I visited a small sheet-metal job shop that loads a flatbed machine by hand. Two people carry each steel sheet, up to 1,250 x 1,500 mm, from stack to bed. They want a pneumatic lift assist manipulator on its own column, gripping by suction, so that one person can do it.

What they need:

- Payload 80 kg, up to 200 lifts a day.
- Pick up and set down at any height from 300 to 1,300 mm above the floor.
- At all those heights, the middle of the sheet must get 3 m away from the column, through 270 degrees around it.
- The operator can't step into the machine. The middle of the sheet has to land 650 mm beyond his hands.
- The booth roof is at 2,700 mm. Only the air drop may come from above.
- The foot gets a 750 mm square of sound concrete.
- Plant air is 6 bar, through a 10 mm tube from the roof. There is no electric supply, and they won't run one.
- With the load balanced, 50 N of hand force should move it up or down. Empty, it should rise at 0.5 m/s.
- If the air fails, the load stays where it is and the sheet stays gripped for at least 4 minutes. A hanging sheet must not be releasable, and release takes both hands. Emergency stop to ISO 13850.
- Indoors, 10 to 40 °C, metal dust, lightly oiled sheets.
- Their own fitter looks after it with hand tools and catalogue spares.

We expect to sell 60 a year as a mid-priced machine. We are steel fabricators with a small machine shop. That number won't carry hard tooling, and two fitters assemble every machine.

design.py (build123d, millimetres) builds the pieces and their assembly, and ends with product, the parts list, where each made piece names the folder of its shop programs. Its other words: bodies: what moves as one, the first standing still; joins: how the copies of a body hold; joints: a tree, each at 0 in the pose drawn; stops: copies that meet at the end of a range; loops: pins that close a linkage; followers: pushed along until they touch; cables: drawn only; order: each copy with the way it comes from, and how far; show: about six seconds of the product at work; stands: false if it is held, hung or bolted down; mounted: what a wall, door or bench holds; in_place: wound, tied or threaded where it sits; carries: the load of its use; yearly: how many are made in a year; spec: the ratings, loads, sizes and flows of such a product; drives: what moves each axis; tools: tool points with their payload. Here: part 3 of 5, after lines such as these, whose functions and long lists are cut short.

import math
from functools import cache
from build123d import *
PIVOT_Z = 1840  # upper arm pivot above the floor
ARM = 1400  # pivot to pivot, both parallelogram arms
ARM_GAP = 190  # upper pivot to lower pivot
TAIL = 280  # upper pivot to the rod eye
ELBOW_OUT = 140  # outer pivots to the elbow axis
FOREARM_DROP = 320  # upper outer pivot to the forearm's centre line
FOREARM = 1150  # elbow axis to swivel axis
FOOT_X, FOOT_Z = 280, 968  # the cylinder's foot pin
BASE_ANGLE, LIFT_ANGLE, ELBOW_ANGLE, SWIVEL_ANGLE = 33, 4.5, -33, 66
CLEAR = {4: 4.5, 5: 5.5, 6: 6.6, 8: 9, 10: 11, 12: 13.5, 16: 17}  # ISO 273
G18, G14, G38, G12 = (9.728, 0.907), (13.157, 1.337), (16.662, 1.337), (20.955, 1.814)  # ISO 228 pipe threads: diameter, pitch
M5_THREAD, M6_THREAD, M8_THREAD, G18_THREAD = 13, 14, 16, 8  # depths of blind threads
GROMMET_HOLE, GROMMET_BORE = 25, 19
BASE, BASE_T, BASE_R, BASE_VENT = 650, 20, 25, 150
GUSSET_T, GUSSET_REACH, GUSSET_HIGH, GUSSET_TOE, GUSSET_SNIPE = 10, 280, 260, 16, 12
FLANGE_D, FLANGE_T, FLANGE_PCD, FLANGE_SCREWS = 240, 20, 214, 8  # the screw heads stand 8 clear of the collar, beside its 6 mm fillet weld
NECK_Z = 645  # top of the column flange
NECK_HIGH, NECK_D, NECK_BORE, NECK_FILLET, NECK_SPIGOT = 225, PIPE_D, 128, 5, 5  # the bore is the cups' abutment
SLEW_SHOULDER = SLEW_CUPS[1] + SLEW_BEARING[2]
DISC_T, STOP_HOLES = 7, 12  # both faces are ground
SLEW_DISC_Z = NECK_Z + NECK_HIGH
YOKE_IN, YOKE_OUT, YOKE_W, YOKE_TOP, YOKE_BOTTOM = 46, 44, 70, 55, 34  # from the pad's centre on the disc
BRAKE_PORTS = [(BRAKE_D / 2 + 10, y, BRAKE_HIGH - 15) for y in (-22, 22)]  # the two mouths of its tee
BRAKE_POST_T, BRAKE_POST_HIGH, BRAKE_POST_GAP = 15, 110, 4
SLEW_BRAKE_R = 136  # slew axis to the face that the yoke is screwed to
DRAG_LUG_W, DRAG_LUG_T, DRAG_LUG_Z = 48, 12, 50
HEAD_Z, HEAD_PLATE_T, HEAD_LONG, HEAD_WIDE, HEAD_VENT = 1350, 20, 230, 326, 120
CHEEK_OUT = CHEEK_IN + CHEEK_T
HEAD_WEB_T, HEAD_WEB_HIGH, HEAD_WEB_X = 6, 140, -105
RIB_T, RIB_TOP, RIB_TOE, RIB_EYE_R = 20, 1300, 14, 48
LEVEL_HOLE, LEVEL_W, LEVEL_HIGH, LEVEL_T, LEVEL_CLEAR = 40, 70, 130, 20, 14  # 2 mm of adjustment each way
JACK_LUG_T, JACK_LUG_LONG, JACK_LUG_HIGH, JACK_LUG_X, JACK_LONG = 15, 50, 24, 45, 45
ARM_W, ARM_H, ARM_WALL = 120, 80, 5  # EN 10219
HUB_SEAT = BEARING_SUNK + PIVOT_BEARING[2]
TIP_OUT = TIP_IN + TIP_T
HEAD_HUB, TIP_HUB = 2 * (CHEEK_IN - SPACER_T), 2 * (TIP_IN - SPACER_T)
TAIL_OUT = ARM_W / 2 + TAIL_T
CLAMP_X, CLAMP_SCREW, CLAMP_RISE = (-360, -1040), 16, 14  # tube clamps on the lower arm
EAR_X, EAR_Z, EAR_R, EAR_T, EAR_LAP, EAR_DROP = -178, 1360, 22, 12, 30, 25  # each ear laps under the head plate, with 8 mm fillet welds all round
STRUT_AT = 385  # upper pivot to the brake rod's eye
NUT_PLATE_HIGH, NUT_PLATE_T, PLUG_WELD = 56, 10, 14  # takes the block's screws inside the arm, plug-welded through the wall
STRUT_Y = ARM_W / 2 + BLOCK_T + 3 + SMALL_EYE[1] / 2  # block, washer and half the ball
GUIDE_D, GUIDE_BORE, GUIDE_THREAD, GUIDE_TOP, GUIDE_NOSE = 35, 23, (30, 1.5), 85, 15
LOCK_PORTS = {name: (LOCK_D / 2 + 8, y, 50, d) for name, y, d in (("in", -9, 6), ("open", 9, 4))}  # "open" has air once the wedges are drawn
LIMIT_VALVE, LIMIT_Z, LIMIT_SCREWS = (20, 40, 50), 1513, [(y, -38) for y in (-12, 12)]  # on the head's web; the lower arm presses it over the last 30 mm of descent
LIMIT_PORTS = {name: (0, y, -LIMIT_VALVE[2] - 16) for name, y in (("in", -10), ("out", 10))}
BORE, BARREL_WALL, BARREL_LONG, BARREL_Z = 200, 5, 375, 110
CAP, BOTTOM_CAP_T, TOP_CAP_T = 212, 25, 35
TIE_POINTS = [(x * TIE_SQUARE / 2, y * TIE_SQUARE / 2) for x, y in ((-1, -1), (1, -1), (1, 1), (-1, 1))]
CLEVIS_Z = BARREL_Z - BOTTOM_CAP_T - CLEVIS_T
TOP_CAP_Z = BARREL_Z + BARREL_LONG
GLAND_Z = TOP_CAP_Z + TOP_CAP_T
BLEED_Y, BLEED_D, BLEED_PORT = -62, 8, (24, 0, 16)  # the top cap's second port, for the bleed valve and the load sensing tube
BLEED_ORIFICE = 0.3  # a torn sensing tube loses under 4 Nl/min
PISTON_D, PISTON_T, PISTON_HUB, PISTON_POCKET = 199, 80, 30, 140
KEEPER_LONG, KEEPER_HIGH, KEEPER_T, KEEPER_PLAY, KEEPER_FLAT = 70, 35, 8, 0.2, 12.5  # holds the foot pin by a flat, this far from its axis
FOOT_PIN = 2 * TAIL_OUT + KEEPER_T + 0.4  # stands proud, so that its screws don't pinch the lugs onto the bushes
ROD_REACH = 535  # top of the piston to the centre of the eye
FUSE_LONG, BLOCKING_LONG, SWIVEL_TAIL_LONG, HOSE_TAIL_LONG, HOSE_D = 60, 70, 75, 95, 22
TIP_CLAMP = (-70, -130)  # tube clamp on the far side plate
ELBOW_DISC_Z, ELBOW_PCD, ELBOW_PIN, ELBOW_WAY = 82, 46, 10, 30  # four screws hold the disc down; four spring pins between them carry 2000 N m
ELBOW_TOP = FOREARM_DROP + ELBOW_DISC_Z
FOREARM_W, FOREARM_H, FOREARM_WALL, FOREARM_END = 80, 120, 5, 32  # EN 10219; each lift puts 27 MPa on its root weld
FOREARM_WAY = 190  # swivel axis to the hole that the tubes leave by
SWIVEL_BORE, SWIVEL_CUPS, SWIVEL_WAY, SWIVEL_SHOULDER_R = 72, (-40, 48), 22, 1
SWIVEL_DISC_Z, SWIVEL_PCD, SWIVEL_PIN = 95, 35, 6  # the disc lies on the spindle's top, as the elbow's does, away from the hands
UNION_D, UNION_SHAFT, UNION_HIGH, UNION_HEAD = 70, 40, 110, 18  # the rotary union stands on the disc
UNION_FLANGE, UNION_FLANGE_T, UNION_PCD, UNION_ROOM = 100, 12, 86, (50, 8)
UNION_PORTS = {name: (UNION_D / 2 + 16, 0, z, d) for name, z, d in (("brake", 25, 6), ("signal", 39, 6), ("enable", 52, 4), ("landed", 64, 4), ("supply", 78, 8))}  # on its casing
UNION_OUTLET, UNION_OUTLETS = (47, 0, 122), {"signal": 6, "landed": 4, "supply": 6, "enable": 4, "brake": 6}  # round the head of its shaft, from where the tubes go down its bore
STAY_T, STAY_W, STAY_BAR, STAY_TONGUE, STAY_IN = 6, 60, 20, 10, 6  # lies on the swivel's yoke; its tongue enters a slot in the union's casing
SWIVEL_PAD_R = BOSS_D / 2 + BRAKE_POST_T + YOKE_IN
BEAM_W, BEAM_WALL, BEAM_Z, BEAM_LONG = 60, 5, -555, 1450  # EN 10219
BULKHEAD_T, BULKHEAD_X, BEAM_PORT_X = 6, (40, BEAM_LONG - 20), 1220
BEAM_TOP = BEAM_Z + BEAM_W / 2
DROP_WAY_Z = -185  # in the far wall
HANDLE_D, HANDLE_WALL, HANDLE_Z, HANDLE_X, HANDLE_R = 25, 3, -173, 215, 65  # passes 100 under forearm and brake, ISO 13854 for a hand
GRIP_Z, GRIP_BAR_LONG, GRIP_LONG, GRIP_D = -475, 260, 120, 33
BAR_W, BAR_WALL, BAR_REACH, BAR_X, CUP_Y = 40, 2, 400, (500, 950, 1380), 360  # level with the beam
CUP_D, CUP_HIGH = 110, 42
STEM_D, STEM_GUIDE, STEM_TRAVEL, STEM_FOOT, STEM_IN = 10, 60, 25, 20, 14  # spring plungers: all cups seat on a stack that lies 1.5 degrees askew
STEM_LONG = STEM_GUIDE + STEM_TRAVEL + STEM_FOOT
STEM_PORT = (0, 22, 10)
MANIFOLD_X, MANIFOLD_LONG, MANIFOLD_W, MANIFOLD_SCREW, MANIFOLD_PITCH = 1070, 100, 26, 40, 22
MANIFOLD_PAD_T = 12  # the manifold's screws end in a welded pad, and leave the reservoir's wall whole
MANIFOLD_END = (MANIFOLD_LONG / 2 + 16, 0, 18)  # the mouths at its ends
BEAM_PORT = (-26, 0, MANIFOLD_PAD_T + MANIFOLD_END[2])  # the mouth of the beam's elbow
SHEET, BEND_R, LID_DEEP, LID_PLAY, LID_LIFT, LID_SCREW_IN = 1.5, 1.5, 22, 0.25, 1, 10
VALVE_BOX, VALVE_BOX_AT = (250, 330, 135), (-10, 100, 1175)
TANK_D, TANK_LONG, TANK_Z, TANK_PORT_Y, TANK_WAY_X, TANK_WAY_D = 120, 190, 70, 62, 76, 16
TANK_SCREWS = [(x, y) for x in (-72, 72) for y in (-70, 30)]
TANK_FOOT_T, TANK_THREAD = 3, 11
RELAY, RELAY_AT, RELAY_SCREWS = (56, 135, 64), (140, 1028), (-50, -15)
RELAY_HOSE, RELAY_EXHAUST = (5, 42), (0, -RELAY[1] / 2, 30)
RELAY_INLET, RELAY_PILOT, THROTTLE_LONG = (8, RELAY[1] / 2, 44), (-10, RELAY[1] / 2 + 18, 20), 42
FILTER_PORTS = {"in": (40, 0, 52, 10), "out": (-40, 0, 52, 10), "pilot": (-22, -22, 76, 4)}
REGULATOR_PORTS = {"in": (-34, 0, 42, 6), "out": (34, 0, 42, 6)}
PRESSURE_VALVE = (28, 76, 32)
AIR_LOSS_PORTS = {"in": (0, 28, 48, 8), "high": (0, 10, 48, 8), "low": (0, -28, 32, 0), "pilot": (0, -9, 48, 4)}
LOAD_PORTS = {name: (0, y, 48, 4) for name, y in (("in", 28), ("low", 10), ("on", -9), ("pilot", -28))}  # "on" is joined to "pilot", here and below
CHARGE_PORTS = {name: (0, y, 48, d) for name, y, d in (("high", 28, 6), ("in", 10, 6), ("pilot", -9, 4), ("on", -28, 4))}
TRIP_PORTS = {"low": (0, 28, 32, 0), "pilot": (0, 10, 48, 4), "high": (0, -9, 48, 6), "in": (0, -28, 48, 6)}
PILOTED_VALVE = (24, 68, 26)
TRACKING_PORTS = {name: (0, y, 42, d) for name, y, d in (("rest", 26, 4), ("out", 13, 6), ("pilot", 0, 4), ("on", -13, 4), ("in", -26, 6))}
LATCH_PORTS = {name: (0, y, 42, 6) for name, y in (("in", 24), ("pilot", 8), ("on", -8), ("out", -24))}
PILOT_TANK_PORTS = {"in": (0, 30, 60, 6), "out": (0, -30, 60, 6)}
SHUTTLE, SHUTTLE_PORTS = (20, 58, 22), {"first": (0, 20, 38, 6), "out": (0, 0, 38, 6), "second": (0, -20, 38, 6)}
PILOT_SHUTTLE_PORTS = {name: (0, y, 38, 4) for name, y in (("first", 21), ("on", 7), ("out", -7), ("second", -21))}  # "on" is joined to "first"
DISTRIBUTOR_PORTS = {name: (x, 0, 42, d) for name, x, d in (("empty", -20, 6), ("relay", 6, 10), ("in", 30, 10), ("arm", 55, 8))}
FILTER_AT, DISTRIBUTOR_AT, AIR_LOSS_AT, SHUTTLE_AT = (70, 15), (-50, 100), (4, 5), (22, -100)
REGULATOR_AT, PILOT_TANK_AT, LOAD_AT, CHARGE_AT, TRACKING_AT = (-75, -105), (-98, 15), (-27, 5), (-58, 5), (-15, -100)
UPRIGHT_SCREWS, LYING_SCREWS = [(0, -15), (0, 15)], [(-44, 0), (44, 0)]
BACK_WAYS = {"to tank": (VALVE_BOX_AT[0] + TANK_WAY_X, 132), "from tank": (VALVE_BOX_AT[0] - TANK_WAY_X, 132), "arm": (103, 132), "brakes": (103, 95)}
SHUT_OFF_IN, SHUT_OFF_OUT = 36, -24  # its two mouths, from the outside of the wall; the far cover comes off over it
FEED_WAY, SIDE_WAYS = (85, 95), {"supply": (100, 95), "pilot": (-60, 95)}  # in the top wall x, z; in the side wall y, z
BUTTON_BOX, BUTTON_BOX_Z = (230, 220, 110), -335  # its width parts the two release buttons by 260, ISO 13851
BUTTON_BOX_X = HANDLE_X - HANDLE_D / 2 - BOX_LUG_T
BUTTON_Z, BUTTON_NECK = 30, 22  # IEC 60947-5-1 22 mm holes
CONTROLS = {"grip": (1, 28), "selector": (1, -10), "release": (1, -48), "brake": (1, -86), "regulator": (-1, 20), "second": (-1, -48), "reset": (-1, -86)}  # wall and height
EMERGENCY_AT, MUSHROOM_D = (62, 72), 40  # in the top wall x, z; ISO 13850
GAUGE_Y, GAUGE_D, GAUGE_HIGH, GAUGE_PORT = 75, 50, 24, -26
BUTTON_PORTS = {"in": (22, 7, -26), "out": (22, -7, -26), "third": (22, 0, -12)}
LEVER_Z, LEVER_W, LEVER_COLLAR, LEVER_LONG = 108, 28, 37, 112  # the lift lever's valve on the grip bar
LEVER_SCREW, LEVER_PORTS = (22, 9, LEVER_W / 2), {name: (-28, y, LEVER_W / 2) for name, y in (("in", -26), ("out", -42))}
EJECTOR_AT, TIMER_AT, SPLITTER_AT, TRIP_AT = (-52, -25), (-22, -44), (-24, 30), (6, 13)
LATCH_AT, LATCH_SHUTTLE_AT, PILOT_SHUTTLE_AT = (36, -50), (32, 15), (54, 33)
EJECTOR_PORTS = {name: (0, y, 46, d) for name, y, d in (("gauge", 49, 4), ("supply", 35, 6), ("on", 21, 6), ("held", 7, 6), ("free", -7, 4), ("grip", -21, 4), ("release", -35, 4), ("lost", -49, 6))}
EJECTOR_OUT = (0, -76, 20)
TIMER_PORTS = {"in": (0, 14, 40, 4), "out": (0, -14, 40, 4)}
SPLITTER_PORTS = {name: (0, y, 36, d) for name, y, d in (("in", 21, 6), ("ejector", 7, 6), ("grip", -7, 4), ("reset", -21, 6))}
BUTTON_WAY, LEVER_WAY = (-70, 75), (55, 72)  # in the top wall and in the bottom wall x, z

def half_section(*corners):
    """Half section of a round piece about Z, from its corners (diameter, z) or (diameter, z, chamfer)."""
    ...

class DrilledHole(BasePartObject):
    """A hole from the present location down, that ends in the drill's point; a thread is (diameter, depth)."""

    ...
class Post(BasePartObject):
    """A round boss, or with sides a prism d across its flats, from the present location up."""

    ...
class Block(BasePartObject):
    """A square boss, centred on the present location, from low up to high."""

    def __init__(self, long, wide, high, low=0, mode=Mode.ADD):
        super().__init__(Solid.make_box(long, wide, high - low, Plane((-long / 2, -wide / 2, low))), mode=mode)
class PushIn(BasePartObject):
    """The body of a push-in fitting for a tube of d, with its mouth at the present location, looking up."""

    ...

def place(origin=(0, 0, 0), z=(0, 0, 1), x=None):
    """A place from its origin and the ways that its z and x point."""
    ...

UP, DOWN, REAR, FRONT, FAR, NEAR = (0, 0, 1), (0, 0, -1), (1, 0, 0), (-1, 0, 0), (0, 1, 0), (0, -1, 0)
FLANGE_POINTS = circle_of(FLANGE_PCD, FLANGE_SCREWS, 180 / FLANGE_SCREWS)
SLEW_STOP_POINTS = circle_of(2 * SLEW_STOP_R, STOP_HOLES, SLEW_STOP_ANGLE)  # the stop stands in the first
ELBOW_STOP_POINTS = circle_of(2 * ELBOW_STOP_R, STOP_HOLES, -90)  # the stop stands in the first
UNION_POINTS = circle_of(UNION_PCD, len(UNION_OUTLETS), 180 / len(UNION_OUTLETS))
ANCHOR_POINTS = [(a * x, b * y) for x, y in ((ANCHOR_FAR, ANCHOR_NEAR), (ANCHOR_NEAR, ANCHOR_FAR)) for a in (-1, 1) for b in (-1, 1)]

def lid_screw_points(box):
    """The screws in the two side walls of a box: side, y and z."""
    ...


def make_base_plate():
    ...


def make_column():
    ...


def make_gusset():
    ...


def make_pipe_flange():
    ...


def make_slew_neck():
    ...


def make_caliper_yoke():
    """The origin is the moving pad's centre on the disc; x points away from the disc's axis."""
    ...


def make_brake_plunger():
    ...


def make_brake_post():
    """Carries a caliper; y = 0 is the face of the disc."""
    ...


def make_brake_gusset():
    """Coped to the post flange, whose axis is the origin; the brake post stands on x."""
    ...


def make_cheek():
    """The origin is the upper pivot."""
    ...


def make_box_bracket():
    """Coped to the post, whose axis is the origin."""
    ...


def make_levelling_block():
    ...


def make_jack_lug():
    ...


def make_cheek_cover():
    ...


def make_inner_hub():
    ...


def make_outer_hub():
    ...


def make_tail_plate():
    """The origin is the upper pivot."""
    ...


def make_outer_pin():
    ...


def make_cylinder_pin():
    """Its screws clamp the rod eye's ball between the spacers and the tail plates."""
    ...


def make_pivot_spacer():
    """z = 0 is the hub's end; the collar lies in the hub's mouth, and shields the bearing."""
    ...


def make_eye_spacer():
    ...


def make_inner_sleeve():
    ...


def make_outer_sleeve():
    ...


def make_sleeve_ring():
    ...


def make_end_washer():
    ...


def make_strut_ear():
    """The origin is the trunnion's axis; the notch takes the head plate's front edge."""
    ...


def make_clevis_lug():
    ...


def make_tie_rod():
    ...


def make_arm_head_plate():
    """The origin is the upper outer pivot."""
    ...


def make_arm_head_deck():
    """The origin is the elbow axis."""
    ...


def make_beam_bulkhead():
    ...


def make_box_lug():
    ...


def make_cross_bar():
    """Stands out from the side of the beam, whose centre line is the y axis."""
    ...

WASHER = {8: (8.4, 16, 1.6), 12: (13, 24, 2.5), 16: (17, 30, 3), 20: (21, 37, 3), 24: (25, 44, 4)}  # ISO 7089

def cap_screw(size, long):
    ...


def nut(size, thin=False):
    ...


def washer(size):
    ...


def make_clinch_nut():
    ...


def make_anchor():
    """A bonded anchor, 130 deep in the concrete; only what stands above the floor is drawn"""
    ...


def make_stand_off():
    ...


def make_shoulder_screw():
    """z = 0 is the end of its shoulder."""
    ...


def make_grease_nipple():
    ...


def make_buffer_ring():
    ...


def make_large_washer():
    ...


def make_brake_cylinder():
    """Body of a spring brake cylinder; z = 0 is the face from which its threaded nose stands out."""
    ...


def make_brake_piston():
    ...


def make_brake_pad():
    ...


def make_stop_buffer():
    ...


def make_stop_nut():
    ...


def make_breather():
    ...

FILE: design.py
def make_exhaust_throttle():
    silencer = make_breather()
    with BuildPart() as throttle:
        add(silencer)
        Post(10, 26, 22, sides=6)  # lock nut
        Post(6, 31, 26)  # needle
    return throttle.part


def make_inlet_throttle():
    with BuildPart() as throttle:
        Post(G38[0], 0, -10)
        Post(19, THROTTLE_LONG - 16, sides=6)
        with Locations((0, 0, THROTTLE_LONG)):
            PushIn(10)
        with Locations(place((0, 0, 14), NEAR)):
            Post(10, 14, sides=6)  # lock nut
            Post(6, 19)  # needle
    return throttle.part


def make_whistle():
    with BuildPart() as whistle:
        Post(G18[0], 0, -6)
        Post(13, 5, sides=6)
        Post(12, 28)
        with Locations((6, 0)):
            Block(6, 12, 17, 12, mode=Mode.SUBTRACT)
    return whistle.part


def make_bleed_valve():
    """z = 0 lies on the cap; air reaches the branch for the sensing tube only through the orifice."""
    with BuildPart() as valve:
        Post(G18[0], 0, -6)
        Post(17, 26, sides=6)
        Post(6, 32)
        Post(18, 40, 32, sides=12)  # knob
        with Locations(place(BLEED_PORT, REAR)):
            PushIn(4)
            DrilledHole(BLEED_ORIFICE, BLEED_PORT[0], (2.5, BLEED_PORT[0] - 4), flat=True)
        Post(4, BLEED_PORT[2] + 2, -6, mode=Mode.SUBTRACT)
    return valve.part


def make_hose_burst_valve():
    """z = 0 lies on the cap; the blocking valve screws into the far end."""
    with BuildPart() as valve:
        revolve(half_section((0, -12), (G12[0], -12, 1), (G12[0], 0), (25, 0), (25, FUSE_LONG), (0, FUSE_LONG)))
        Post(27, FUSE_LONG, FUSE_LONG - 16, sides=6)
        Post(G12[0], FUSE_LONG, FUSE_LONG - 14, mode=Mode.SUBTRACT)
        Hole(13 / 2)
    return valve.part


def make_shut_off_valve():
    """Its neck passes a wall, on whose outside z = 0 lies; the knob looks along x."""
    with BuildPart() as valve:
        Block(32, 32, SHUT_OFF_IN - 12)
        Post(BUTTON_NECK, 0, -11)
        with Locations((0, 0, SHUT_OFF_IN), place((0, 0, SHUT_OFF_OUT), DOWN)):
            PushIn(10)
        with Locations(place((16, 0, 13), REAR)):
            Post(20, 8)
            Block(20, 6, 20, 8)
    return valve.part


def make_blocking_valve():
    """In line: z = 0 lies on the hose burst valve, the hose's nut screws onto the far end, the pilot port looks along x."""
    neck = BLOCKING_LONG - 14
    with BuildPart() as valve:
        revolve(half_section((0, -12), (G12[0], -12, 1), (G12[0], 0), (25, 0), (25, neck), (G12[0], neck), (G12[0], BLOCKING_LONG, 1), (0, BLOCKING_LONG)))
        Post(27, neck, neck - 12, sides=6)
        Hole(13 / 2)
        with Locations(place((24, 0, 25), REAR)):
            PushIn(4, 16)
    return valve.part


def ferrule(long):
    """Corners of a hose tail's crimped sleeve, which ends at long."""
    return [(18, long - 55), (26, long - 53), (26, long, 1), (HOSE_D + 0.4, long), (HOSE_D + 0.4, long - 5), (0, long - 5)]


def make_hose_tail():
    with BuildPart() as tail:
        Post(24, 10, sides=6)
        revolve(half_section((0, -12), (G12[0], -12, 1), (G12[0], 0), (18, 0), *ferrule(HOSE_TAIL_LONG)))
        Hole(12 / 2)
    return tail.part


def make_swivel_hose_tail():
    """z = 0 is its seat; the captive nut turns without the hose, and is drawn as one with the tail"""
    with BuildPart() as tail:
        Post(27, 8, -11, sides=6)
        revolve(half_section((0, 0), (18, 0), *ferrule(SWIVEL_TAIL_LONG)))
        Post(G12[0], 0, -11, mode=Mode.SUBTRACT)
        Hole(12 / 2)
    return tail.part


def make_union_shaft():
    """The hollow shaft of the rotary union; z = 0 lies on the swivel's disc."""
    (room, deep), head = UNION_ROOM, UNION_HIGH - UNION_HEAD
    with BuildPart() as shaft:
        revolve(half_section((room, 0), (UNION_FLANGE, 0, 0.5), (UNION_FLANGE, UNION_FLANGE_T, 1), (UNION_SHAFT, UNION_FLANGE_T), (UNION_SHAFT, head), (UNION_D, head, 1), (UNION_D, UNION_HIGH, 1),
                             (SWIVEL_WAY, UNION_HIGH, 2), (SWIVEL_WAY, deep), (room, deep)))
        for turn, size in zip(PolarLocations(0, len(UNION_OUTLETS)).locations, UNION_OUTLETS.values()):
            with Locations(turn * place((0, 0, head + UNION_HEAD / 2), REAR)):
                Post(13, UNION_OUTLET[0] + 7, UNION_D / 2 - 2)
            with Locations(turn * Pos(UNION_OUTLET)):
                PushIn(size, 20)
        with Locations(*UNION_POINTS):
            Hole(CLEAR[5] / 2)
    return shaft.part


def make_union_casing():
    """Its ports look along x; the slot opposite takes the stay."""
    low, high, bore = UNION_FLANGE_T + 0.1, UNION_HIGH - UNION_HEAD - 0.1, UNION_SHAFT + 0.06
    with BuildPart() as casing:
        revolve(half_section((bore, low), (UNION_D, low, 1), (UNION_D, high, 1), (bore, high)))
        with Locations((-UNION_D / 2, 0)):
            Block(2 * (STAY_IN + 2), STAY_TONGUE + 0.3, high, low, mode=Mode.SUBTRACT)
        for *at, size in UNION_PORTS.values():
            with Locations(place(at, REAR)):
                PushIn(size)
    return casing.part


def make_grommet():
    with BuildPart() as bush:
        revolve(half_section((GROMMET_BORE, -8), (GROMMET_HOLE + 0.4, -8, 1), (GROMMET_HOLE + 0.4, 0), (30, 0), (30, 2.5, 1), (GROMMET_BORE, 2.5, 1)))
    return bush.part


def make_tube_clamp():
    with BuildPart() as clamp:
        Block(16, 2 * CLAMP_SCREW + 12, 26)
        with Locations(place((0, 0, CLAMP_RISE), REAR)):
            Hole(GROMMET_BORE / 2)
        with Locations((0, -CLAMP_SCREW), (0, CLAMP_SCREW)):
            Hole(CLEAR[5] / 2)
    return clamp.part


@cache
def tube_plug(wide, wall):
    """Its ribs are drawn as one face, as they press on the tube"""
    with BuildPart() as plug:
        with BuildSketch():
            RectangleRounded(wide, wide, 2 * wall)
        extrude(amount=4)
        with BuildSketch():
            RectangleRounded(wide - 2 * wall + 0.1, wide - 2 * wall + 0.1, wall + 0.05)
            RectangleRounded(wide - 2 * wall - 5, wide - 2 * wall - 5, 2, mode=Mode.SUBTRACT)
        extrude(amount=-12)
    return plug.part


def make_grip():
    with BuildPart() as grip:
        revolve(half_section((HANDLE_D - 0.6, -GRIP_LONG), (GRIP_D + 8, -GRIP_LONG, 1), (GRIP_D + 8, 5 - GRIP_LONG), (GRIP_D, 8 - GRIP_LONG), (GRIP_D, 4, 3), (0, 4), (0, 0), (HANDLE_D - 0.6, 0)))
    return grip.part


def make_suction_cup():
    """z = 0 is the top of its moulded-in nut."""
    with BuildPart() as cup:
        revolve(half_section((0, -16), (30, -16), (34, -18), (84, -25), (88, -31), (CUP_D, 1.5 - CUP_HIGH), (CUP_D, -CUP_HIGH), (CUP_D - 4, -CUP_HIGH), (78, -33), (0, -31)))
        Post(24, 0, -16, sides=6)
        Post(16, 0, -STEM_IN, mode=Mode.SUBTRACT)
        Hole(8 / 2)
    return cup.part


def make_stem_guide():
    """The threaded sleeve of a spring plunger; z = 0 is its top, and its spring lies inside."""
    with BuildPart() as guide:
        revolve(half_section((STEM_D + 0.06, -STEM_GUIDE), (16, -STEM_GUIDE, 1), (16, 0, 1), (STEM_D + 0.06, 0)))
    return guide.part


def make_cup_stem():
    """The hollow rod of a spring plunger; its head, with a swivel elbow, hangs on the guide at z = 0."""
    with BuildPart() as stem:
        Post(STEM_D, 0, -STEM_LONG)
        Post(16, STEM_FOOT - STEM_LONG, -STEM_LONG)
        Post(15, STEM_PORT[2] + 8)
        with Locations(place(STEM_PORT, FAR)):
            PushIn(8, 20)
        Post(6, STEM_PORT[2], -STEM_LONG, mode=Mode.SUBTRACT)
    return stem.part


def make_beam_elbow():
    with BuildPart() as elbow:
        Post(G14[0], 0, -7)
        Post(17, 6, sides=6)
        Post(16, BEAM_PORT[2] + 9)
        with Locations(place(BEAM_PORT, FRONT)):
            PushIn(10, 26)
    return elbow.part


def make_vacuum_manifold():
    with BuildPart() as manifold:
        Block(MANIFOLD_LONG, MANIFOLD_W, MANIFOLD_W)
        with Locations(*[place((k * MANIFOLD_PITCH, side * (MANIFOLD_W / 2 + 16), MANIFOLD_W / 2), (0, side, 0)) for k in (-1, 0, 1) for side in (-1, 1)]):
            PushIn(8)
        with PolarLocations(0, 2), Locations(place(MANIFOLD_END, REAR)):
            PushIn(10)
        with Locations((-MANIFOLD_SCREW, 0), (MANIFOLD_SCREW, 0)):
            Hole(CLEAR[5] / 2)
    return manifold.part


def make_reservoir():
    """Lies along y on two feet, with z = 0 under them; the outlet's elbow looks down."""
    r, half = TANK_D / 2, TANK_LONG / 2
    with BuildPart() as tank:
        with Locations(place((0, 0, TANK_Z), FAR)):
            Post(TANK_D, half, -half)
        fillet(tank.edges().filter_by(GeomType.CIRCLE), 22)
        for y in {y for _, y in TANK_SCREWS}:
            with Locations((0, y)):
                Block(2 * TANK_SCREWS[-1][0] + 20, 20, TANK_FOOT_T)
                Block(70, 4, TANK_Z - 40)
        with Locations(place((0, 0, TANK_Z), FAR)):
            Post(TANK_D - 5, half - 22, 22 - half, mode=Mode.SUBTRACT)
        with Locations(place((3 - r, TANK_PORT_Y, TANK_Z), FRONT)):
            Post(26, 6, -8)
            Post(G38[0], 6, -8, mode=Mode.SUBTRACT)
        with Locations(place((r - 3, TANK_PORT_Y, TANK_Z), REAR)):
            Post(15, TANK_WAY_X - r + 8)
        with Locations(place((TANK_WAY_X, TANK_PORT_Y, TANK_Z - 26), DOWN)):
            PushIn(10, 36)
        with Locations(place((r * math.cos(math.pi / 3) - 1, -20, TANK_Z - r * math.sin(math.pi / 3) + 1), REAR, FAR)):
            Post(10, 24)  # drain cock
        with Locations(*TANK_SCREWS):
            Hole(CLEAR[6] / 2)
    return tank.part


def make_check_valve():
    """An elbow: z = 0 lies on the reservoir's boss, the tube comes in along -y."""
    out = TANK_WAY_X - TANK_D / 2 - 3
    with BuildPart() as valve:
        Post(G38[0], 0, -10)
        Post(19, 4, sides=6)
        Post(17, out + 8)
        with Locations(place((0, -26, out), NEAR)):
            PushIn(10, 26)
    return valve.part


def valve_body(size, ports, screws=UPRIGHT_SCREWS):
    """A valve block with two M5 threads in its back, on z = 0, and fittings that look forward."""
    with BuildPart() as valve:
        Block(*size)
        fillet(valve.edges().filter_by(Axis.Z), 3)
        for x, y, z, tube in ports.values():
            if abs(x) > size[0] / 2 and size[0] < 100:
                with Locations(place((0, y, z - 24), (math.copysign(1, x), 0, 0))):
                    Post(tube + 3, abs(x))
            with Locations((x, y, z)):
                if tube:
                    PushIn(tube, 32 if abs(x) > size[0] / 2 else z - size[2] + 1)
                else:
                    DrilledHole(G18[0], G18_THREAD, flat=True)
        with Locations(*[place(at, DOWN) for at in screws]):
            DrilledHole(5, 10, flat=True)
    return valve.part


def make_filter_regulator():
    body = valve_body((60, 60, 60), FILTER_PORTS)
    with BuildPart() as unit:
        add(body)
        with Locations(place((0, 0, 30), FAR)):
            Post(46, 55, 30)  # bonnet
            Post(38, 85, 55, sides=12)  # knob
            Post(52, -30, -130)  # bowl
            Post(12, -130, -152)  # drain
        Post(42, 78, 60)  # gauge
    return unit.part


def make_precision_regulator():
    body = valve_body((48, 48, 44), REGULATOR_PORTS)
    with BuildPart() as unit:
        add(body)
        with Locations(place((0, 0, 22), FAR)):
            Post(38, 44, 24)  # bonnet
            Post(28, 62, 44, sides=12)  # knob
        Post(38, 60, 44)  # gauge
    return unit.part


def make_air_loss_valve():
    return valve_body(PRESSURE_VALVE, AIR_LOSS_PORTS)

def make_load_sensing_valve():
    return valve_body(PRESSURE_VALVE, LOAD_PORTS)


def make_trip_valve():
    return valve_body(PRESSURE_VALVE, TRIP_PORTS)


def make_pilot_reservoir():
    return valve_body((44, 96, 44), PILOT_TANK_PORTS)


def make_charge_valve():
    return valve_body(PRESSURE_VALVE, CHARGE_PORTS)


def make_tracking_valve():
    return valve_body(PILOTED_VALVE, TRACKING_PORTS)


def make_latch_valve():
    return valve_body(PILOTED_VALVE, LATCH_PORTS)


def make_shuttle_valve():
    return valve_body(SHUTTLE, SHUTTLE_PORTS)


def make_pilot_shuttle_valve():
    return valve_body(SHUTTLE, PILOT_SHUTTLE_PORTS)


def make_distributor():
    return valve_body((136, 24, 24), DISTRIBUTOR_PORTS, LYING_SCREWS)


def make_relay():
    """Its back, on z = 0, has the outlet and two M6 threads; supply and pilot come in from above, the exhaust looks down."""
    with BuildPart() as relay:
        Block(*RELAY)
        fillet(relay.edges().filter_by(Axis.Y).group_by(Axis.Z)[-1], 20)
        with Locations(place(RELAY_PILOT, FAR)):
            PushIn(6, 20)
        with Locations(place(RELAY_HOSE, DOWN)):
            DrilledHole(G12[0], 14, flat=True)
        with Locations(*[place((0, y), DOWN) for y in RELAY_SCREWS]):
            DrilledHole(6, 14, flat=True)
        with Locations(place(RELAY_EXHAUST, NEAR), place(RELAY_INLET, FAR)):
            DrilledHole(G38[0], 12, flat=True)
    return relay.part


def make_ejector_unit():
    body = valve_body((32, 124, 32), EJECTOR_PORTS)
    with BuildPart() as unit:
        add(body)
        with Locations(place(EJECTOR_OUT, NEAR)):
            PushIn(10, 16)
    return unit.part


def make_delay_valve():
    return valve_body((20, 46, 26), TIMER_PORTS)


def make_splitter():
    return valve_body((18, 58, 20), SPLITTER_PORTS)


@cache
def panel_valve(tubes, lever=False, knob=False):
    """A valve behind a wall, on whose inside z = 0 lies; its neck carries a button, a lever or a knob. tubes: the size at each port."""
    with BuildPart() as valve:
        Block(28, 30, 0, -36)
        Post(BUTTON_NECK, 11)
        Post(18, 18, 11)
        if lever:
            Block(8, 18, 40, 18)
        if knob:
            Post(20, 30, 14, sides=12)
        for at, size in zip(BUTTON_PORTS.values(), tubes):
            with Locations(place(at, REAR)):
                PushIn(size, 9)
    return valve.part


def make_emergency_stop_head():
    """A panel nut that carries the latching mushroom; the two are drawn as one"""
    with BuildPart() as head:
        Post(28, 8, sides=12)
        revolve(half_section((0, 8), (26, 8), (26, 20), (MUSHROOM_D, 22), (MUSHROOM_D, 28, 2), (MUSHROOM_D / 2, 31), (0, 31)))
        Post(BUTTON_NECK, 17, mode=Mode.SUBTRACT)
    return head.part


def make_lift_lever_valve():
    """Its slit collar clamps the grip bar, whose axis is z; the lever lies under the grip."""
    screw_x, lug, _ = LEVER_SCREW
    with BuildPart() as valve:
        Post(LEVER_COLLAR, LEVER_W)
        with Locations((0, -32)):
            Block(28, 40, LEVER_W)
        with Locations(Pos(0, -34, LEVER_W - 4) * Rot(8, 0, 0)):
            Block(14, 6, LEVER_LONG)  # lever
        with Locations((screw_x, 0)):
            Block(14, 2 * lug, LEVER_W)
            Block(LEVER_COLLAR, 2, LEVER_W, mode=Mode.SUBTRACT)  # slit
        Hole(HANDLE_D / 2)
        with Locations(place(LEVER_SCREW, FAR)):
            DrilledHole(5, 2 * lug, (CLEAR[5], lug), flat=True)
        with Locations(*[place(at, FRONT) for at in LEVER_PORTS.values()]):
            PushIn(4)
    return valve.part


def make_bezel():
    with BuildPart() as bezel:
        Post(28, 8, sides=12)
        Hole(BUTTON_NECK / 2)
    return bezel.part


def make_button_guard():
    """A panel nut with a collar that stands above the button."""
    with BuildPart() as guard:
        Post(28, 8, sides=12)
        revolve(half_section((BUTTON_NECK, 8), (27, 8), (34, 20), (31, 20), (25, 10), (BUTTON_NECK, 10)))
        Hole(BUTTON_NECK / 2)
    return guard.part


def make_gauge():
    """Its neck passes a wall, on whose outside z = 0 lies."""
    dial = GAUGE_HIGH - 3
    with BuildPart() as gauge:
        revolve(half_section((0, -11), (BUTTON_NECK, -11), (BUTTON_NECK, 0), (GAUGE_D, 0, 1), (GAUGE_D, GAUGE_HIGH, 1), (GAUGE_D - 5, GAUGE_HIGH), (GAUGE_D - 5, dial), (0, dial)))
        with PolarLocations(GAUGE_D / 2 - 7, 11, 135, 270, endpoint=True):
            Block(5, 0.8, dial, dial - 0.4, mode=Mode.SUBTRACT)
        with PolarLocations(5, 1, 45):
            Block(18, 1.5, dial + 1, dial)  # pointer
        with Locations(place((0, 0, GAUGE_PORT), DOWN)):
            PushIn(4)
    return gauge.part


# ================================================================ where things stand
def point(frame, *xyz):
    return (frame * Pos(*xyz)).position


def way(frame, direction):
    return point(frame, *direction) - frame.position


def aimed(start, end):
    """A place at start whose z points to end, turned about y only."""
    along = (end - start).normalized()
    return Plane(start, x_dir=(along.Z, 0, -along.X), z_dir=along).location


def upright(frame, y):
    """For a plate drawn in side view, whose far face lies at y."""
    return frame * place((0, y, 0), NEAR, REAR)


def outward(frame, y):
    """The near and the far place at y from the middle, each with z looking out and y up."""
    return [frame * place((0, -y, 0), NEAR, REAR), frame * place((0, y, 0), FAR, FRONT)]


def spread(frame, points, z=0, facing=UP):
    return [frame * place((x, y, z), facing) for x, y in points]


def back_to_back(frame, cups):
    """The lower and the upper of two taper bearings."""
    return [frame * place((0, 0, cups[0]), DOWN), frame * place((0, 0, cups[1]))]


WORLD = Location()
FLOOR = Rot(0, 0, BASE_ANGLE)
NECK = FLOOR * Pos(0, 0, NECK_Z)
SPINDLE = Pos(0, 0, NECK_Z + SLEW_SHOULDER)
HEAD = Pos(0, 0, PIVOT_Z)
LEVEL = Pos(0, 0, PIVOT_Z - ARM_GAP)
UPPER = HEAD * Rot(0, LIFT_ANGLE, 0)
LOWER = LEVEL * Rot(0, LIFT_ANGLE, 0)
TIP = Pos(point(UPPER, -ARM, 0, 0))
ELBOW = TIP * Pos(-ELBOW_OUT, 0, 0)
FORE = ELBOW * Pos(0, 0, -FOREARM_DROP) * Rot(0, 0, ELBOW_ANGLE)
WRIST = FORE * Pos(-FOREARM, 0, 0)
TOOL = WRIST * Rot(0, 0, SWIVEL_ANGLE)
CASING, UNION = (frame * Pos(0, 0, SWIVEL_DISC_Z + DISC_T) for frame in (WRIST, TOOL))
DRAG = WRIST * place((0, 0, DRAG_LUG_Z), UP, NEAR)
FOOT, EYE = Vector(FOOT_X, 0, FOOT_Z), point(UPPER, TAIL, 0, 0)
CYLINDER = aimed(FOOT, EYE)
EXTENDED = (EYE - FOOT).length
ROD_END = CYLINDER * Pos(0, 0, EXTENDED)
ROD = ROD_END * Pos(0, 0, -ROD_REACH)
PISTON = ROD * Pos(0, 0, -PISTON_T)
BOTTOM_CAP, TOP_CAP = CYLINDER * Pos(0, 0, BARREL_Z), CYLINDER * place((0, 0, TOP_CAP_Z), DOWN)
GLAND = CYLINDER * Pos(0, 0, GLAND_Z)
FUSE = CYLINDER * place((CAP / 2, 0, TOP_CAP_Z + TOP_CAP_T / 2), REAR, FAR)
BLOCKING = FUSE * Pos(0, 0, FUSE_LONG)
BLEED = TOP_CAP * place((0, -CAP / 2, -TOP_CAP_T / 2), NEAR, UP)
KEEPER = outward(CYLINDER, TAIL_OUT)[1]
EAR, STRUT_EYE = Vector(EAR_X, -STRUT_Y, EAR_Z), point(UPPER, -STRUT_AT, -STRUT_Y, 0)
STRUT = aimed(EAR, STRUT_EYE)
STRUT_TOP = STRUT * Pos(0, 0, (STRUT_EYE - EAR).length)
TRUNNION = STRUT * place(z=NEAR, x=REAR)
STRUT_BLOCK = UPPER * place((-STRUT_AT, -ARM_W / 2, 0), NEAR, REAR)
LOCK = STRUT * Pos(0, 0, GUIDE_TOP)
LIMIT = Pos(HEAD_WEB_X - LIMIT_VALVE[0] / 2, 0, LIMIT_Z)
TANK = Pos(0, 0, HEAD_Z + HEAD_PLATE_T)
CHECK = TANK * place((-TANK_D / 2 - 3, TANK_PORT_Y, TANK_Z), FRONT, NEAR)
NUT_PLATE = STRUT_BLOCK * Pos(0, 0, -ARM_WALL - NUT_PLATE_T)
RELAY_BACK = place((RELAY_AT[0], -RIB_T / 2, RELAY_AT[1]), NEAR, REAR)
THROTTLE = RELAY_BACK * place(RELAY_INLET, FAR)
VALVES = place(VALVE_BOX_AT, FAR, FRONT)
SHUT_OFF = VALVES * place((FEED_WAY[0], VALVE_BOX[1] / 2, FEED_WAY[1]), FAR, UP)
BUTTONS = TOOL * place((BUTTON_BOX_X, 0, BUTTON_BOX_Z), FRONT, NEAR)
MANIFOLD = TOOL * Pos(MANIFOLD_X, 0, BEAM_TOP + MANIFOLD_PAD_T)
GRIP_BAR = TOOL * place((HANDLE_X, 0, GRIP_Z), NEAR, REAR)

CALIPERS = [  # slew, elbow, swivel
    place((-SLEW_BRAKE_R - YOKE_IN, 0, SLEW_DISC_Z + DISC_T), UP, FRONT),
    ELBOW * place((0, TIP_OUT + BRAKE_POST_T + YOKE_IN, ELBOW_DISC_Z), DOWN, FAR),
    WRIST * place((-SWIVEL_PAD_R, 0, SWIVEL_DISC_Z), DOWN, FRONT)]
BRAKE_CYLINDERS = [frame * Pos(0, 0, YOKE_TOP) * Rot(0, 0, angle) for frame, angle in zip(CALIPERS, (-90, 0, 0))]
STOPS = [FORE * Pos(*ELBOW_STOP_POINTS[0], ELBOW_TOP), NECK * Pos(*SLEW_STOP_POINTS[0], NECK_HIGH)]
PIVOTS = [(HEAD, HEAD_HUB), (LEVEL, HEAD_HUB), (TIP, TIP_HUB), (TIP * Pos(0, 0, -ARM_GAP), TIP_HUB)]  # place, hub length
PINS = [(HEAD, CHEEK_OUT), (LEVEL, CHEEK_OUT + LEVEL_T), (PIVOTS[2][0], TIP_OUT), (PIVOTS[3][0], TIP_OUT), (Pos(EYE), TAIL_OUT), (CYLINDER * Pos(0, KEEPER_T / 2, 0), FOOT_PIN / 2)]  # place, half stack
ACROSS = place(z=FAR)
PIVOT_BEARINGS = [seat for frame, long in PIVOTS for seat in outward(frame, long / 2 - HUB_SEAT)]
PIN_ENDS = [end for frame, half in PINS for end in outward(frame, half)]
LEVEL_SIDES, COVER_SIDES = outward(LEVEL, CHEEK_OUT), outward(HEAD, CHEEK_OUT)
JACKS = [side * place((0, 0, JACK_LUG_HIGH / 2), (s, 0, 0), (0, s, 0)) for side in LEVEL_SIDES for s in (-1, 1)]
TIE_ENDS = spread(CYLINDER, TIE_POINTS, CLEVIS_Z, DOWN) + spread(CYLINDER, TIE_POINTS, GLAND_Z)
BARS = [TOOL * Pos(x, 0, BEAM_Z) * Rot(0, 0, 90 * side) for x in BAR_X for side in (-1, 1)]
STEMS = [TOOL * Pos(x, side * CUP_Y, BEAM_Z + STEM_GUIDE / 2) * Rot(0, 0, 90 + 90 * side) for x in BAR_X for side in (-1, 1)]
CLAMPS = [LOWER * Pos(x, 0, ARM_H / 2) for x in CLAMP_X] + [TIP * place((TIP_CLAMP[0], TIP_OUT, TIP_CLAMP[1]), FAR, REAR)]
PANEL = {name: BUTTONS * place((side * (BUTTON_BOX[0] / 2 - SHEET), y, BUTTON_Z), (side, 0, 0), UP) for name, (side, y) in CONTROLS.items()}
EMERGENCY = BUTTONS * place((EMERGENCY_AT[0], BUTTON_BOX[1] / 2 - SHEET, EMERGENCY_AT[1]), FAR, FRONT)
GAUGES = [BUTTONS * place((side * BUTTON_BOX[0] / 2, GAUGE_Y, BUTTON_Z), (side, 0, 0), UP) for side in (1, -1)]  # vacuum, load
GUARDS = [PANEL["release"], PANEL["second"]]
BEZELS = [PANEL[name] for name in ("grip", "selector", "brake", "regulator", "reset")] + [frame * place(z=DOWN) for frame in (*GAUGES, SHUT_OFF)]
LEVER = GRIP_BAR * Pos(0, 0, LEVER_Z)
WHISTLES = [frame * Pos(*at, SHEET) * Pos(*port[:3]) for frame, at, port in ((VALVES, AIR_LOSS_AT, AIR_LOSS_PORTS["low"]), (BUTTONS, TRIP_AT, TRIP_PORTS["low"]))]
LID_POINTS = [frame * place((side * box[0] / 2, y, z), (side, 0, 0)) for frame, box in ((VALVES, VALVE_BOX), (BUTTONS, BUTTON_BOX)) for side, y, z in lid_screw_points(box)]
GROMMETS = [
    *spread(VALVES, BACK_WAYS.values(), 0, DOWN),
    *[VALVES * place((-VALVE_BOX[0] / 2, y, z), FRONT) for y, z in SIDE_WAYS.values()],
    BUTTONS * place((BUTTON_WAY[0], BUTTON_BOX[1] / 2, BUTTON_WAY[1]), FAR),
    BUTTONS * place((EJECTOR_AT[0], -BUTTON_BOX[1] / 2, SHEET + EJECTOR_OUT[2] + 2), NEAR),
    BUTTONS * place((LEVER_WAY[0], -BUTTON_BOX[1] / 2, LEVER_WAY[1]), NEAR),
    TOOL * place((0, BEAM_W / 2, DROP_WAY_Z), FAR),
    WRIST * Pos(FOREARM_WAY, 0, FOREARM_H / 2),
    FORE * Pos(0, 0, ELBOW_TOP + DISC_T)]


def stroke_at(lift):
    """Where the piston stands when the arms rise at that angle above level."""
    return (point(HEAD * Rot(0, lift, 0), TAIL, 0, 0) - FOOT).length - EXTENDED


# ================================================================ tubes
BEND = 3.2  # least bend radius, in tube diameters
LOOM_R = 5.2  # from a loom's centre line to each of its tubes


def on(body, frame, *points):
    return [(body, point(frame, *p[:3])) for p in points]


def tube(d, corners, finish="black plastic", beside=0):
    """A tube laid from corner to corner, each (body, point), with round bends; beside: a thicker tube whose bends it follows."""
    spots = [p for _, p in corners]
    legs = [(b - a).normalized() for a, b in zip(spots, spots[1:])]
    through = [(corners[0][0], spots[0], legs[0])]
    for k, (before, after) in enumerate(zip(legs, legs[1:]), 1):
        body, turn = corners[k][0], math.acos(min(before.dot(after), 1))
        if turn < 0.02:
            through.append((body, spots[k], after))
            continue
        cut = max(BEND * max(d, beside) * math.tan(turn / 2), min(d, *((spots[k] - spots[j]).length / 4 for j in (k - 1, k + 1))))
        bulge = cut * math.tan(turn / 4)
        through += [(body, spots[k] - before * cut, before), (body, spots[k] + (after - before).normalized() * bulge, (before + after).normalized()), (body, spots[k] + after * cut, after)]
    through.append((corners[-1][0], spots[-1], legs[-1]))
    return cable(d, finish, through)


def hose(d, corners, start, end, finish):
    """A hose that hangs in one smooth curve through its points."""
    spots = [p for _, p in corners]
    ways = [start, *((c - a).normalized() for a, c in zip(spots, spots[2:])), end]
    return cable(d, finish, [(body, p, w) for (body, p), w in zip(corners, ways)])


def cable(d, finish, through):
    return {"d": d, "finish": finish, "through": [[body, [round(v, 2) for v in p], [round(v, 4) for v in w]] for body, p, w in through]}


def loom(corners, first):
    """The corners of five tubes that lie side by side round a centre line; the first starts toward first."""
    spots = [p for _, p in corners]
    legs = [(b - a).normalized() for a, b in zip(spots, spots[1:])]
    strands = []
    for k in range(len(UNION_PORTS)):
        off = first.rotate(Axis((0, 0, 0), legs[0]), 360 * k / len(UNION_PORTS)) * LOOM_R
        strand = [(corners[0][0], spots[0] + off)]
        for (body, spot), before, after in zip(corners[1:], legs, legs[1:] + legs[-1:]):
            mitre = (before + after).normalized()
            strand.append((body, spot + off - before * (off.dot(mitre) / before.dot(mitre))))
            off = off - mitre * (2 * off.dot(mitre))
        strands.append(strand)
    return strands


def mouth(at, port):
    """A valve's port in its box."""
    return at[0] + port[0], at[1] + port[1], SHEET + port[2]


def mouths(at, ports):
    return {name: mouth(at, port) for name, port in ports.items()}


def over(port, z):
    return port[0], port[1], z


def bridge(d, body, frame, start, end, z, finish="blue plastic"):
    """A tube that arches from one port in a box to another."""
    return tube(d, on(body, frame, start, over(start, z), over(end, z), end), finish)


def balance_tubes():
    """Feed, reservoir, regulator, relay and cylinder."""
    filter_port, main, empty, shuttle = mouths(FILTER_AT, FILTER_PORTS), mouths(DISTRIBUTOR_AT, DISTRIBUTOR_PORTS), mouths(REGULATOR_AT, REGULATOR_PORTS), mouths(SHUTTLE_AT, SHUTTLE_PORTS)
    air_loss, load, charge = mouths(AIR_LOSS_AT, AIR_LOSS_PORTS), mouths(LOAD_AT, LOAD_PORTS), mouths(CHARGE_AT, CHARGE_PORTS)
    tracking, pilot_tank = mouths(TRACKING_AT, TRACKING_PORTS), mouths(PILOT_TANK_AT, PILOT_TANK_PORTS)
    wall, behind, feed_z = -VALVE_BOX[0] / 2, TANK_PORT_Y - VALVE_BOX_AT[1], FEED_WAY[1]
    (supply_y, side_z), (pilot_y, _) = SIDE_WAYS["supply"], SIDE_WAYS["pilot"]
    to_tank, from_tank = BACK_WAYS["to tank"], BACK_WAYS["from tank"]
    blue = "blue plastic"

    def to_cap(port, z):
        return on("head", VALVES, port, over(port, z), (wall + 30, pilot_y - 4, z), (wall - 32, pilot_y - 4, z), (wall - 80, 130, z))

    return [
        tube(10, on("head", SHUT_OFF, (0, 0, SHUT_OFF_IN), (0, 0, 255)) + on("head", WORLD, (-40, 195, 1915), (60, 195, 2030), (85, 195, 2190)), blue),
        tube(10, on("head", VALVES, filter_port["in"], over(filter_port["in"], feed_z), (FEED_WAY[0], 110, feed_z)) + on("head", SHUT_OFF, (0, 0, SHUT_OFF_OUT)), blue),
        tube(10, on("head", VALVES, filter_port["out"], over(filter_port["out"], 90), over(to_tank, 90), over(to_tank, behind)) + on("head", TANK, (-TANK_WAY_X, TANK_PORT_Y, TANK_Z - 26)), blue),
        tube(10, on("head", TANK, (TANK_WAY_X, TANK_PORT_Y, TANK_Z - 26)) + on("head", VALVES, over(from_tank, behind), over(from_tank, 84), over(main["in"], 84), main["in"]), blue),
        bridge(8, "head", VALVES, main["arm"], air_loss["in"], 88),
        bridge(6, "head", VALVES, main["empty"], empty["in"], 66),
        bridge(6, "head", VALVES, empty["out"], shuttle["first"], 72),
        bridge(6, "head", VALVES, shuttle["out"], tracking["in"], 76),
        bridge(6, "head", VALVES, tracking["out"], pilot_tank["in"], 84),
        bridge(4, "head", VALVES, load["on"], charge["pilot"], 64),
        bridge(4, "head", VALVES, charge["on"], tracking["rest"], 66),
        tube(6, on("head", VALVES, pilot_tank["out"], over(pilot_tank["out"], side_z), (PILOT_TANK_AT[0], pilot_y + 4, side_z), (wall - 24, pilot_y + 4, side_z), (wall - 22, 0, 20))
             + on("head", RELAY_BACK, (RELAY_PILOT[0], 147, RELAY_PILOT[2]), RELAY_PILOT), blue),
        tube(10, on("head", VALVES, main["relay"], over(main["relay"], side_z), (wall - 38, supply_y, side_z)) + on("head", THROTTLE, (0, 0, 180), (0, 0, THROTTLE_LONG)), blue),
        bridge(4, "head", VALVES, filter_port["pilot"], air_loss["pilot"], 94),
        tube(4, to_cap(tracking["on"], side_z + 3) + on("barrel", BLOCKING, (160, 0, -100), (140, 0, 25), (24, 0, 25))),
        tube(4, to_cap(load["pilot"], side_z - 3) + on("barrel", BLEED, (90, 0, BLEED_PORT[2]), BLEED_PORT)),
        hose(HOSE_D, on("head", RELAY_BACK, (*RELAY_HOSE, -HOSE_TAIL_LONG))
             + on("head", WORLD, (168, 143, 1075), (230, 168, 1088), (350, 160, 1110), (465, 125, 1118), (580, 88, 1142), (685, 55, 1200), (742, 28, 1295))
             + on("barrel", WORLD, (738, 12, 1390), (680, 2, 1455)) + on("barrel", BLOCKING, (0, 0, BLOCKING_LONG + SWIVEL_TAIL_LONG)), Vector(FAR), way(BLOCKING, DOWN), "black rubber")]


def arm_tubes():
    """Supply, landed signal, brake release, load signal and lift enable between the head and the rotary union, with a slack bow at each end of the lower arm."""
    top, beside, level = ARM_H / 2 + CLAMP_RISE, TIP_OUT + CLAMP_RISE, TIP_CLAMP[1]
    way_x, way_y = BACK_WAYS["arm"]
    leave = on("head", VALVES, (way_x, way_y, 20), (way_x, way_y, -35)) + on("head", WORLD, (-180, 65, VALVE_BOX_AT[2] + way_y))
    climb = (on("head", WORLD, (-180, 65, 1410), (-185, 200, 1510), (-185, 200, 1670))
             + on("lower arm", LOWER, (-190, 90, top), (-270, 0, top), *[(x, 0, top) for x in CLAMP_X], (-1100, 0, top), (-1220, 170, top + 6))
             + on("arm head", ELBOW, (150, beside, level), (ELBOW_OUT + TIP_CLAMP[0], beside, level)))
    descent = (on("arm head", ELBOW, (-165, beside, level), (-165, beside, 135), (0, 0, 135))
               + on("forearm", FORE, (0, 0, 0), (FOREARM_WAY - FOREARM, 0, 0), (FOREARM_WAY - FOREARM, 0, 95)))
    landed, brake, signal, enable, supply = loom(leave + climb + descent, Vector(FRONT))
    clamp = len(leave + climb)
    load, charge = mouths(LOAD_AT, LOAD_PORTS), mouths(CHARGE_AT, CHARGE_PORTS)
    to_charge, to_lock, to_limit = (on("head", VALVES * Pos(BACK_WAYS["brakes"]), corner) for corner in ((0, -5, -78), (5, 3, -118), (-4, 3, -90)))

    def from_box(port, z, strand):
        start = strand[0][1]
        return on("head", VALVES, port, over(port, z)) + [("head", Vector(start.X, VALVE_BOX_AT[1] + z, start.Z))]

    def to_union(name, strand):
        end, (x, y, z, _) = strand[-1][1], UNION_PORTS[name]
        return strand[1:-1] + [("forearm", Vector(end.X, end.Y, CASING.position.Z + z))] + on("forearm", CASING, (x + 40, y, z), (x, y, z))

    def limit(name):
        x, y, z = LIMIT_PORTS[name]
        return on("head", LIMIT, (x, y, z), (x, y, z - 25))

    def lock(name):
        return on("rod guide", LOCK, LOCK_PORTS[name], over(LOCK_PORTS[name], -35))

    slew, elbow, swivel = ([on(body, frame, (x, y, z), (x, y + math.copysign(40, y), z)) for x, y, z in BRAKE_PORTS] for body, frame in zip(("head", "arm head", "forearm"), BRAKE_CYLINDERS))
    return [
        tube(8, from_box(mouth(AIR_LOSS_AT, AIR_LOSS_PORTS["high"]), 116, supply) + to_union("supply", supply)),
        tube(6, from_box(mouth(SHUTTLE_AT, SHUTTLE_PORTS["second"]), 86, signal) + to_union("signal", signal)),
        tube(4, from_box(mouth(TRACKING_AT, TRACKING_PORTS["pilot"]), 88, enable) + to_union("enable", enable), beside=6),
        tube(4, from_box(load["low"], 104, landed) + to_union("landed", landed), beside=6),
        tube(6, on("forearm", CASING, UNION_PORTS["brake"], (155, 0, UNION_PORTS["brake"][2])) + on("forearm", WRIST, (155, -60, 90), (110, -60, -40)) + swivel[0][::-1]),
        tube(6, swivel[1] + on("forearm", WRIST, (FOREARM_WAY - 10, 60, -55), (FOREARM_WAY - 10, 60, 95)) + brake[:clamp - 1:-1] + on("arm head", ELBOW, (-115, beside + 10, level)) + elbow[0][::-1]),
        tube(6, elbow[1] + [("arm head", brake[clamp - 1][1] + Vector(-45, 0, 0))] + brake[clamp - 1:len(leave) - 1:-1] + on("head", WORLD, (-195, 65, 1270), (-105, 55, 1200)) + slew[0][::-1]),
        tube(6, from_box(charge["in"], 72, to_charge) + to_charge + on("head", WORLD, (-102, 22, 1095), (-244, 55, 1070)) + slew[1][::-1]),
        tube(6, from_box(charge["high"], 76, to_lock) + to_lock + on("head", WORLD, (-135, -18, 1320), (-135, -18, 1400)) + lock("in")[::-1]),
        tube(4, lock("open") + limit("in")[::-1]),
        tube(4, from_box(load["in"], 64, to_limit) + to_limit + on("head", WORLD, (-135, 10, 1330), (-135, 10, 1385)) + limit("out")[::-1])]


def tool_tubes():
    """From the rotary union to the button box, within it, and on to the lift lever and the cups."""
    ejector, splitter, timer, trip = mouths(EJECTOR_AT, EJECTOR_PORTS), mouths(SPLITTER_AT, SPLITTER_PORTS), mouths(TIMER_AT, TIMER_PORTS), mouths(TRIP_AT, TRIP_PORTS)
    latch, shuttle, pilot = mouths(LATCH_AT, LATCH_PORTS), mouths(LATCH_SHUTTLE_AT, SHUTTLE_PORTS), mouths(PILOT_SHUTTLE_AT, PILOT_SHUTTLE_PORTS)

    def in_box(frame, ports=BUTTON_PORTS):
        return {name: tuple(point(BUTTONS.inverse() * frame, *port)) for name, port in ports.items()}

    def to_stop(name, x):
        port = in_box(EMERGENCY)[name]
        return [(x, *port[1:]), port]

    def to_lever(name, off):
        port, x, z = in_box(LEVER, LEVER_PORTS)[name], LEVER_WAY[0] + off, LEVER_WAY[1]
        return [(x, 10 - BUTTON_BOX[1] / 2, z), (x, port[1], z), over(port, z), port]

    def to_gauge(frame):
        return on("tool", frame, (0, 0, GAUGE_PORT - 25), (0, 0, GAUGE_PORT))

    def leaving(port, z, *corners):
        return on("tool", BUTTONS, port, over(port, z), *corners)

    grip, selector, release, brake, regulator, second, reset = (in_box(frame) for frame in PANEL.values())
    across, down, crest = -BUTTON_WAY[0], BUTTON_BOX_X - BUTTON_WAY[1], UNION_OUTLET[2] + 24
    strands = loom(on("tool", UNION, (0, 0, crest)) + on("tool", TOOL, (0, 0, DROP_WAY_Z), (0, across, DROP_WAY_Z), (down, across, DROP_WAY_Z), (down, across, BUTTON_BOX_Z + BUTTON_BOX[1] / 2 - 24)), way(UNION, REAR))
    ends = {"supply": leaving(splitter["in"], 54), "brake": leaving(brake["out"], 104), "signal": leaving(selector["out"], 106), "landed": leaving(pilot["first"], 74),
            "enable": on("tool", BUTTONS, *to_lever("out", -3)[::-1], (-20, -20, 100))}
    links = [(6, splitter["ejector"], ejector["supply"], 68), (4, splitter["grip"], grip["in"], 70), (4, grip["out"], ejector["grip"], 74),  # grip
             (6, ejector["on"], regulator["in"], 74), (6, regulator["out"], selector["in"], 104),  # balance
             (6, ejector["held"], shuttle["second"], 68), (6, ejector["lost"], trip["in"], 74), (6, trip["high"], shuttle["first"], 82), (4, ejector["free"], pilot["second"], 62), (4, pilot["out"], trip["pilot"], 66),  # trip
             (6, shuttle["out"], latch["in"], 82), (6, latch["out"], reset["third"], 78), (6, splitter["reset"], reset["in"], 74), (6, latch["on"], brake["in"], 72),  # latch
             (4, pilot["on"], release["in"], 66), (4, release["out"], second["in"], 80), (4, second["out"], timer["in"], 66), (4, timer["out"], ejector["release"], 66)]  # release
    outlet, (end_x, _, end_z), blue = mouth(EJECTOR_AT, EJECTOR_OUT), MANIFOLD_END, "blue plastic"
    tubes = [
        *[tube(d, on("tool", UNION * Rot(0, 0, 360 * k / len(strands)), UNION_OUTLET, over(UNION_OUTLET, crest)) + strands[-k] + ends[name][::-1]) for k, (name, d) in enumerate(UNION_OUTLETS.items())],
        *[bridge(d, "tool", BUTTONS, start, end, z) for d, start, end, z in links],
        tube(6, leaving(reset["out"], 90, *to_stop("in", 20)), blue),
        tube(6, leaving(latch["pilot"], 86, *to_stop("out", 0)), blue),
        tube(4, leaving(brake["third"], 76, *to_lever("in", 3))),
        tube(4, leaving(ejector["gauge"], 62, (-10, GAUGE_Y, 62)) + to_gauge(GAUGES[0]), blue),
        tube(4, leaving(regulator["third"], 70, (-64, GAUGE_Y, 70)) + to_gauge(GAUGES[1]), blue),
        tube(10, on("tool", BUTTONS, outlet, (outlet[0], BEAM_TOP + BEAM_PORT[2] - BUTTON_BOX_Z, outlet[2])) + on("tool", MANIFOLD, (330 - MANIFOLD_X, 0, end_z), (-end_x, 0, end_z))),
        tube(10, on("tool", MANIFOLD, MANIFOLD_END, (BEAM_PORT_X + BEAM_PORT[0] - MANIFOLD_X, 0, end_z)))]
    for k, stem in enumerate(STEMS):
        side, out = (-1, 1)[k % 2], (85, 125, 85)[k // 2]
        start = ((k // 2 - 1) * MANIFOLD_PITCH, side * (MANIFOLD_W / 2 + 16), MANIFOLD_W / 2)
        tubes.append(tube(8, on("tool", MANIFOLD, start, (start[0], side * out, start[2])) + on("tool", stem, (0, CUP_Y - out, STEM_PORT[2])) + on(f"cup {k + 1}", stem, STEM_PORT)))
    return tubes


if __name__ == "__main__":
    gusset, pipe_flange, brake_post, box_bracket, jack_lug, levelling_block, cover = make_gusset(), make_pipe_flange(), make_brake_post(), make_box_bracket(), make_jack_lug(), make_levelling_block(), make_cheek_cover()
    inner_hub, outer_hub, tail_plate, outer_pin, cylinder_pin, end_washer = make_inner_hub(), make_outer_hub(), make_tail_plate(), make_outer_pin(), make_cylinder_pin(), make_end_washer()
    pivot_spacer, eye_spacer, inner_sleeve, outer_sleeve = make_pivot_spacer(), make_eye_spacer(), make_inner_sleeve(), make_outer_sleeve()
    clevis_lug, tie_rod, buffer_ring, arm_head_plate, arm_head_deck = make_clevis_lug(), make_tie_rod(), make_buffer_ring(), make_arm_head_plate(), make_arm_head_deck()
    yoke, plunger, pad, brake_cylinder, brake_piston, stop_buffer = make_caliper_yoke(), make_brake_plunger(), make_brake_pad(), make_brake_cylinder(), make_brake_piston(), make_stop_buffer()
    cross_bar, cup, stem, stem_guide, box_lug, bulkhead = make_cross_bar(), make_suction_cup(), make_cup_stem(), make_stem_guide(), make_box_lug(), make_beam_bulkhead()

    cheek, strut_ear, shoulder_screw, sleeve_ring, stop_nut, large_washer = make_cheek(), make_strut_ear(), make_shoulder_screw(), make_sleeve_ring(), make_stop_nut(), make_large_washer()
    shuttle_valve, whistle, bezel, guard, gauge, brake_gusset, nipple = make_shuttle_valve(), make_whistle(), make_bezel(), make_button_guard(), make_gauge(), make_brake_gusset(), make_grease_nipple()
    anchor, stand_off, clinch_nut, grommet, tube_clamp = make_anchor(), make_stand_off(), make_clinch_nut(), make_grommet(), make_tube_clamp()

    assembly = Compound(children=[
        FLOOR * make_base_plate(),  # Base plate-1
        FLOOR * Pos(0, 0, BASE_T) * make_column(),  # Column-1
        *[upright(FLOOR * Rot(0, 0, 45 + 90 * k) * Pos(0, 0, BASE_T), GUSSET_T / 2) * gusset for k in range(4)],  # Gusset
        NECK * Pos(0, 0, -FLANGE_T) * pipe_flange,  # Column flange-1
        *[at * anchor for at in spread(FLOOR, ANCHOR_POINTS)],  # Anchor
        *[at * washer(16) for at in spread(FLOOR, ANCHOR_POINTS, BASE_T)],  # Anchor washer
        *[at * nut(16) for at in spread(FLOOR, ANCHOR_POINTS, BASE_T + WASHER[16][2])],  # Anchor nut

        NECK * make_slew_neck(),  # Slew neck-1
        *[at * cap_screw(12, 60) for at in spread(NECK, FLANGE_POINTS, -FLANGE_T, DOWN)],  # Neck screw
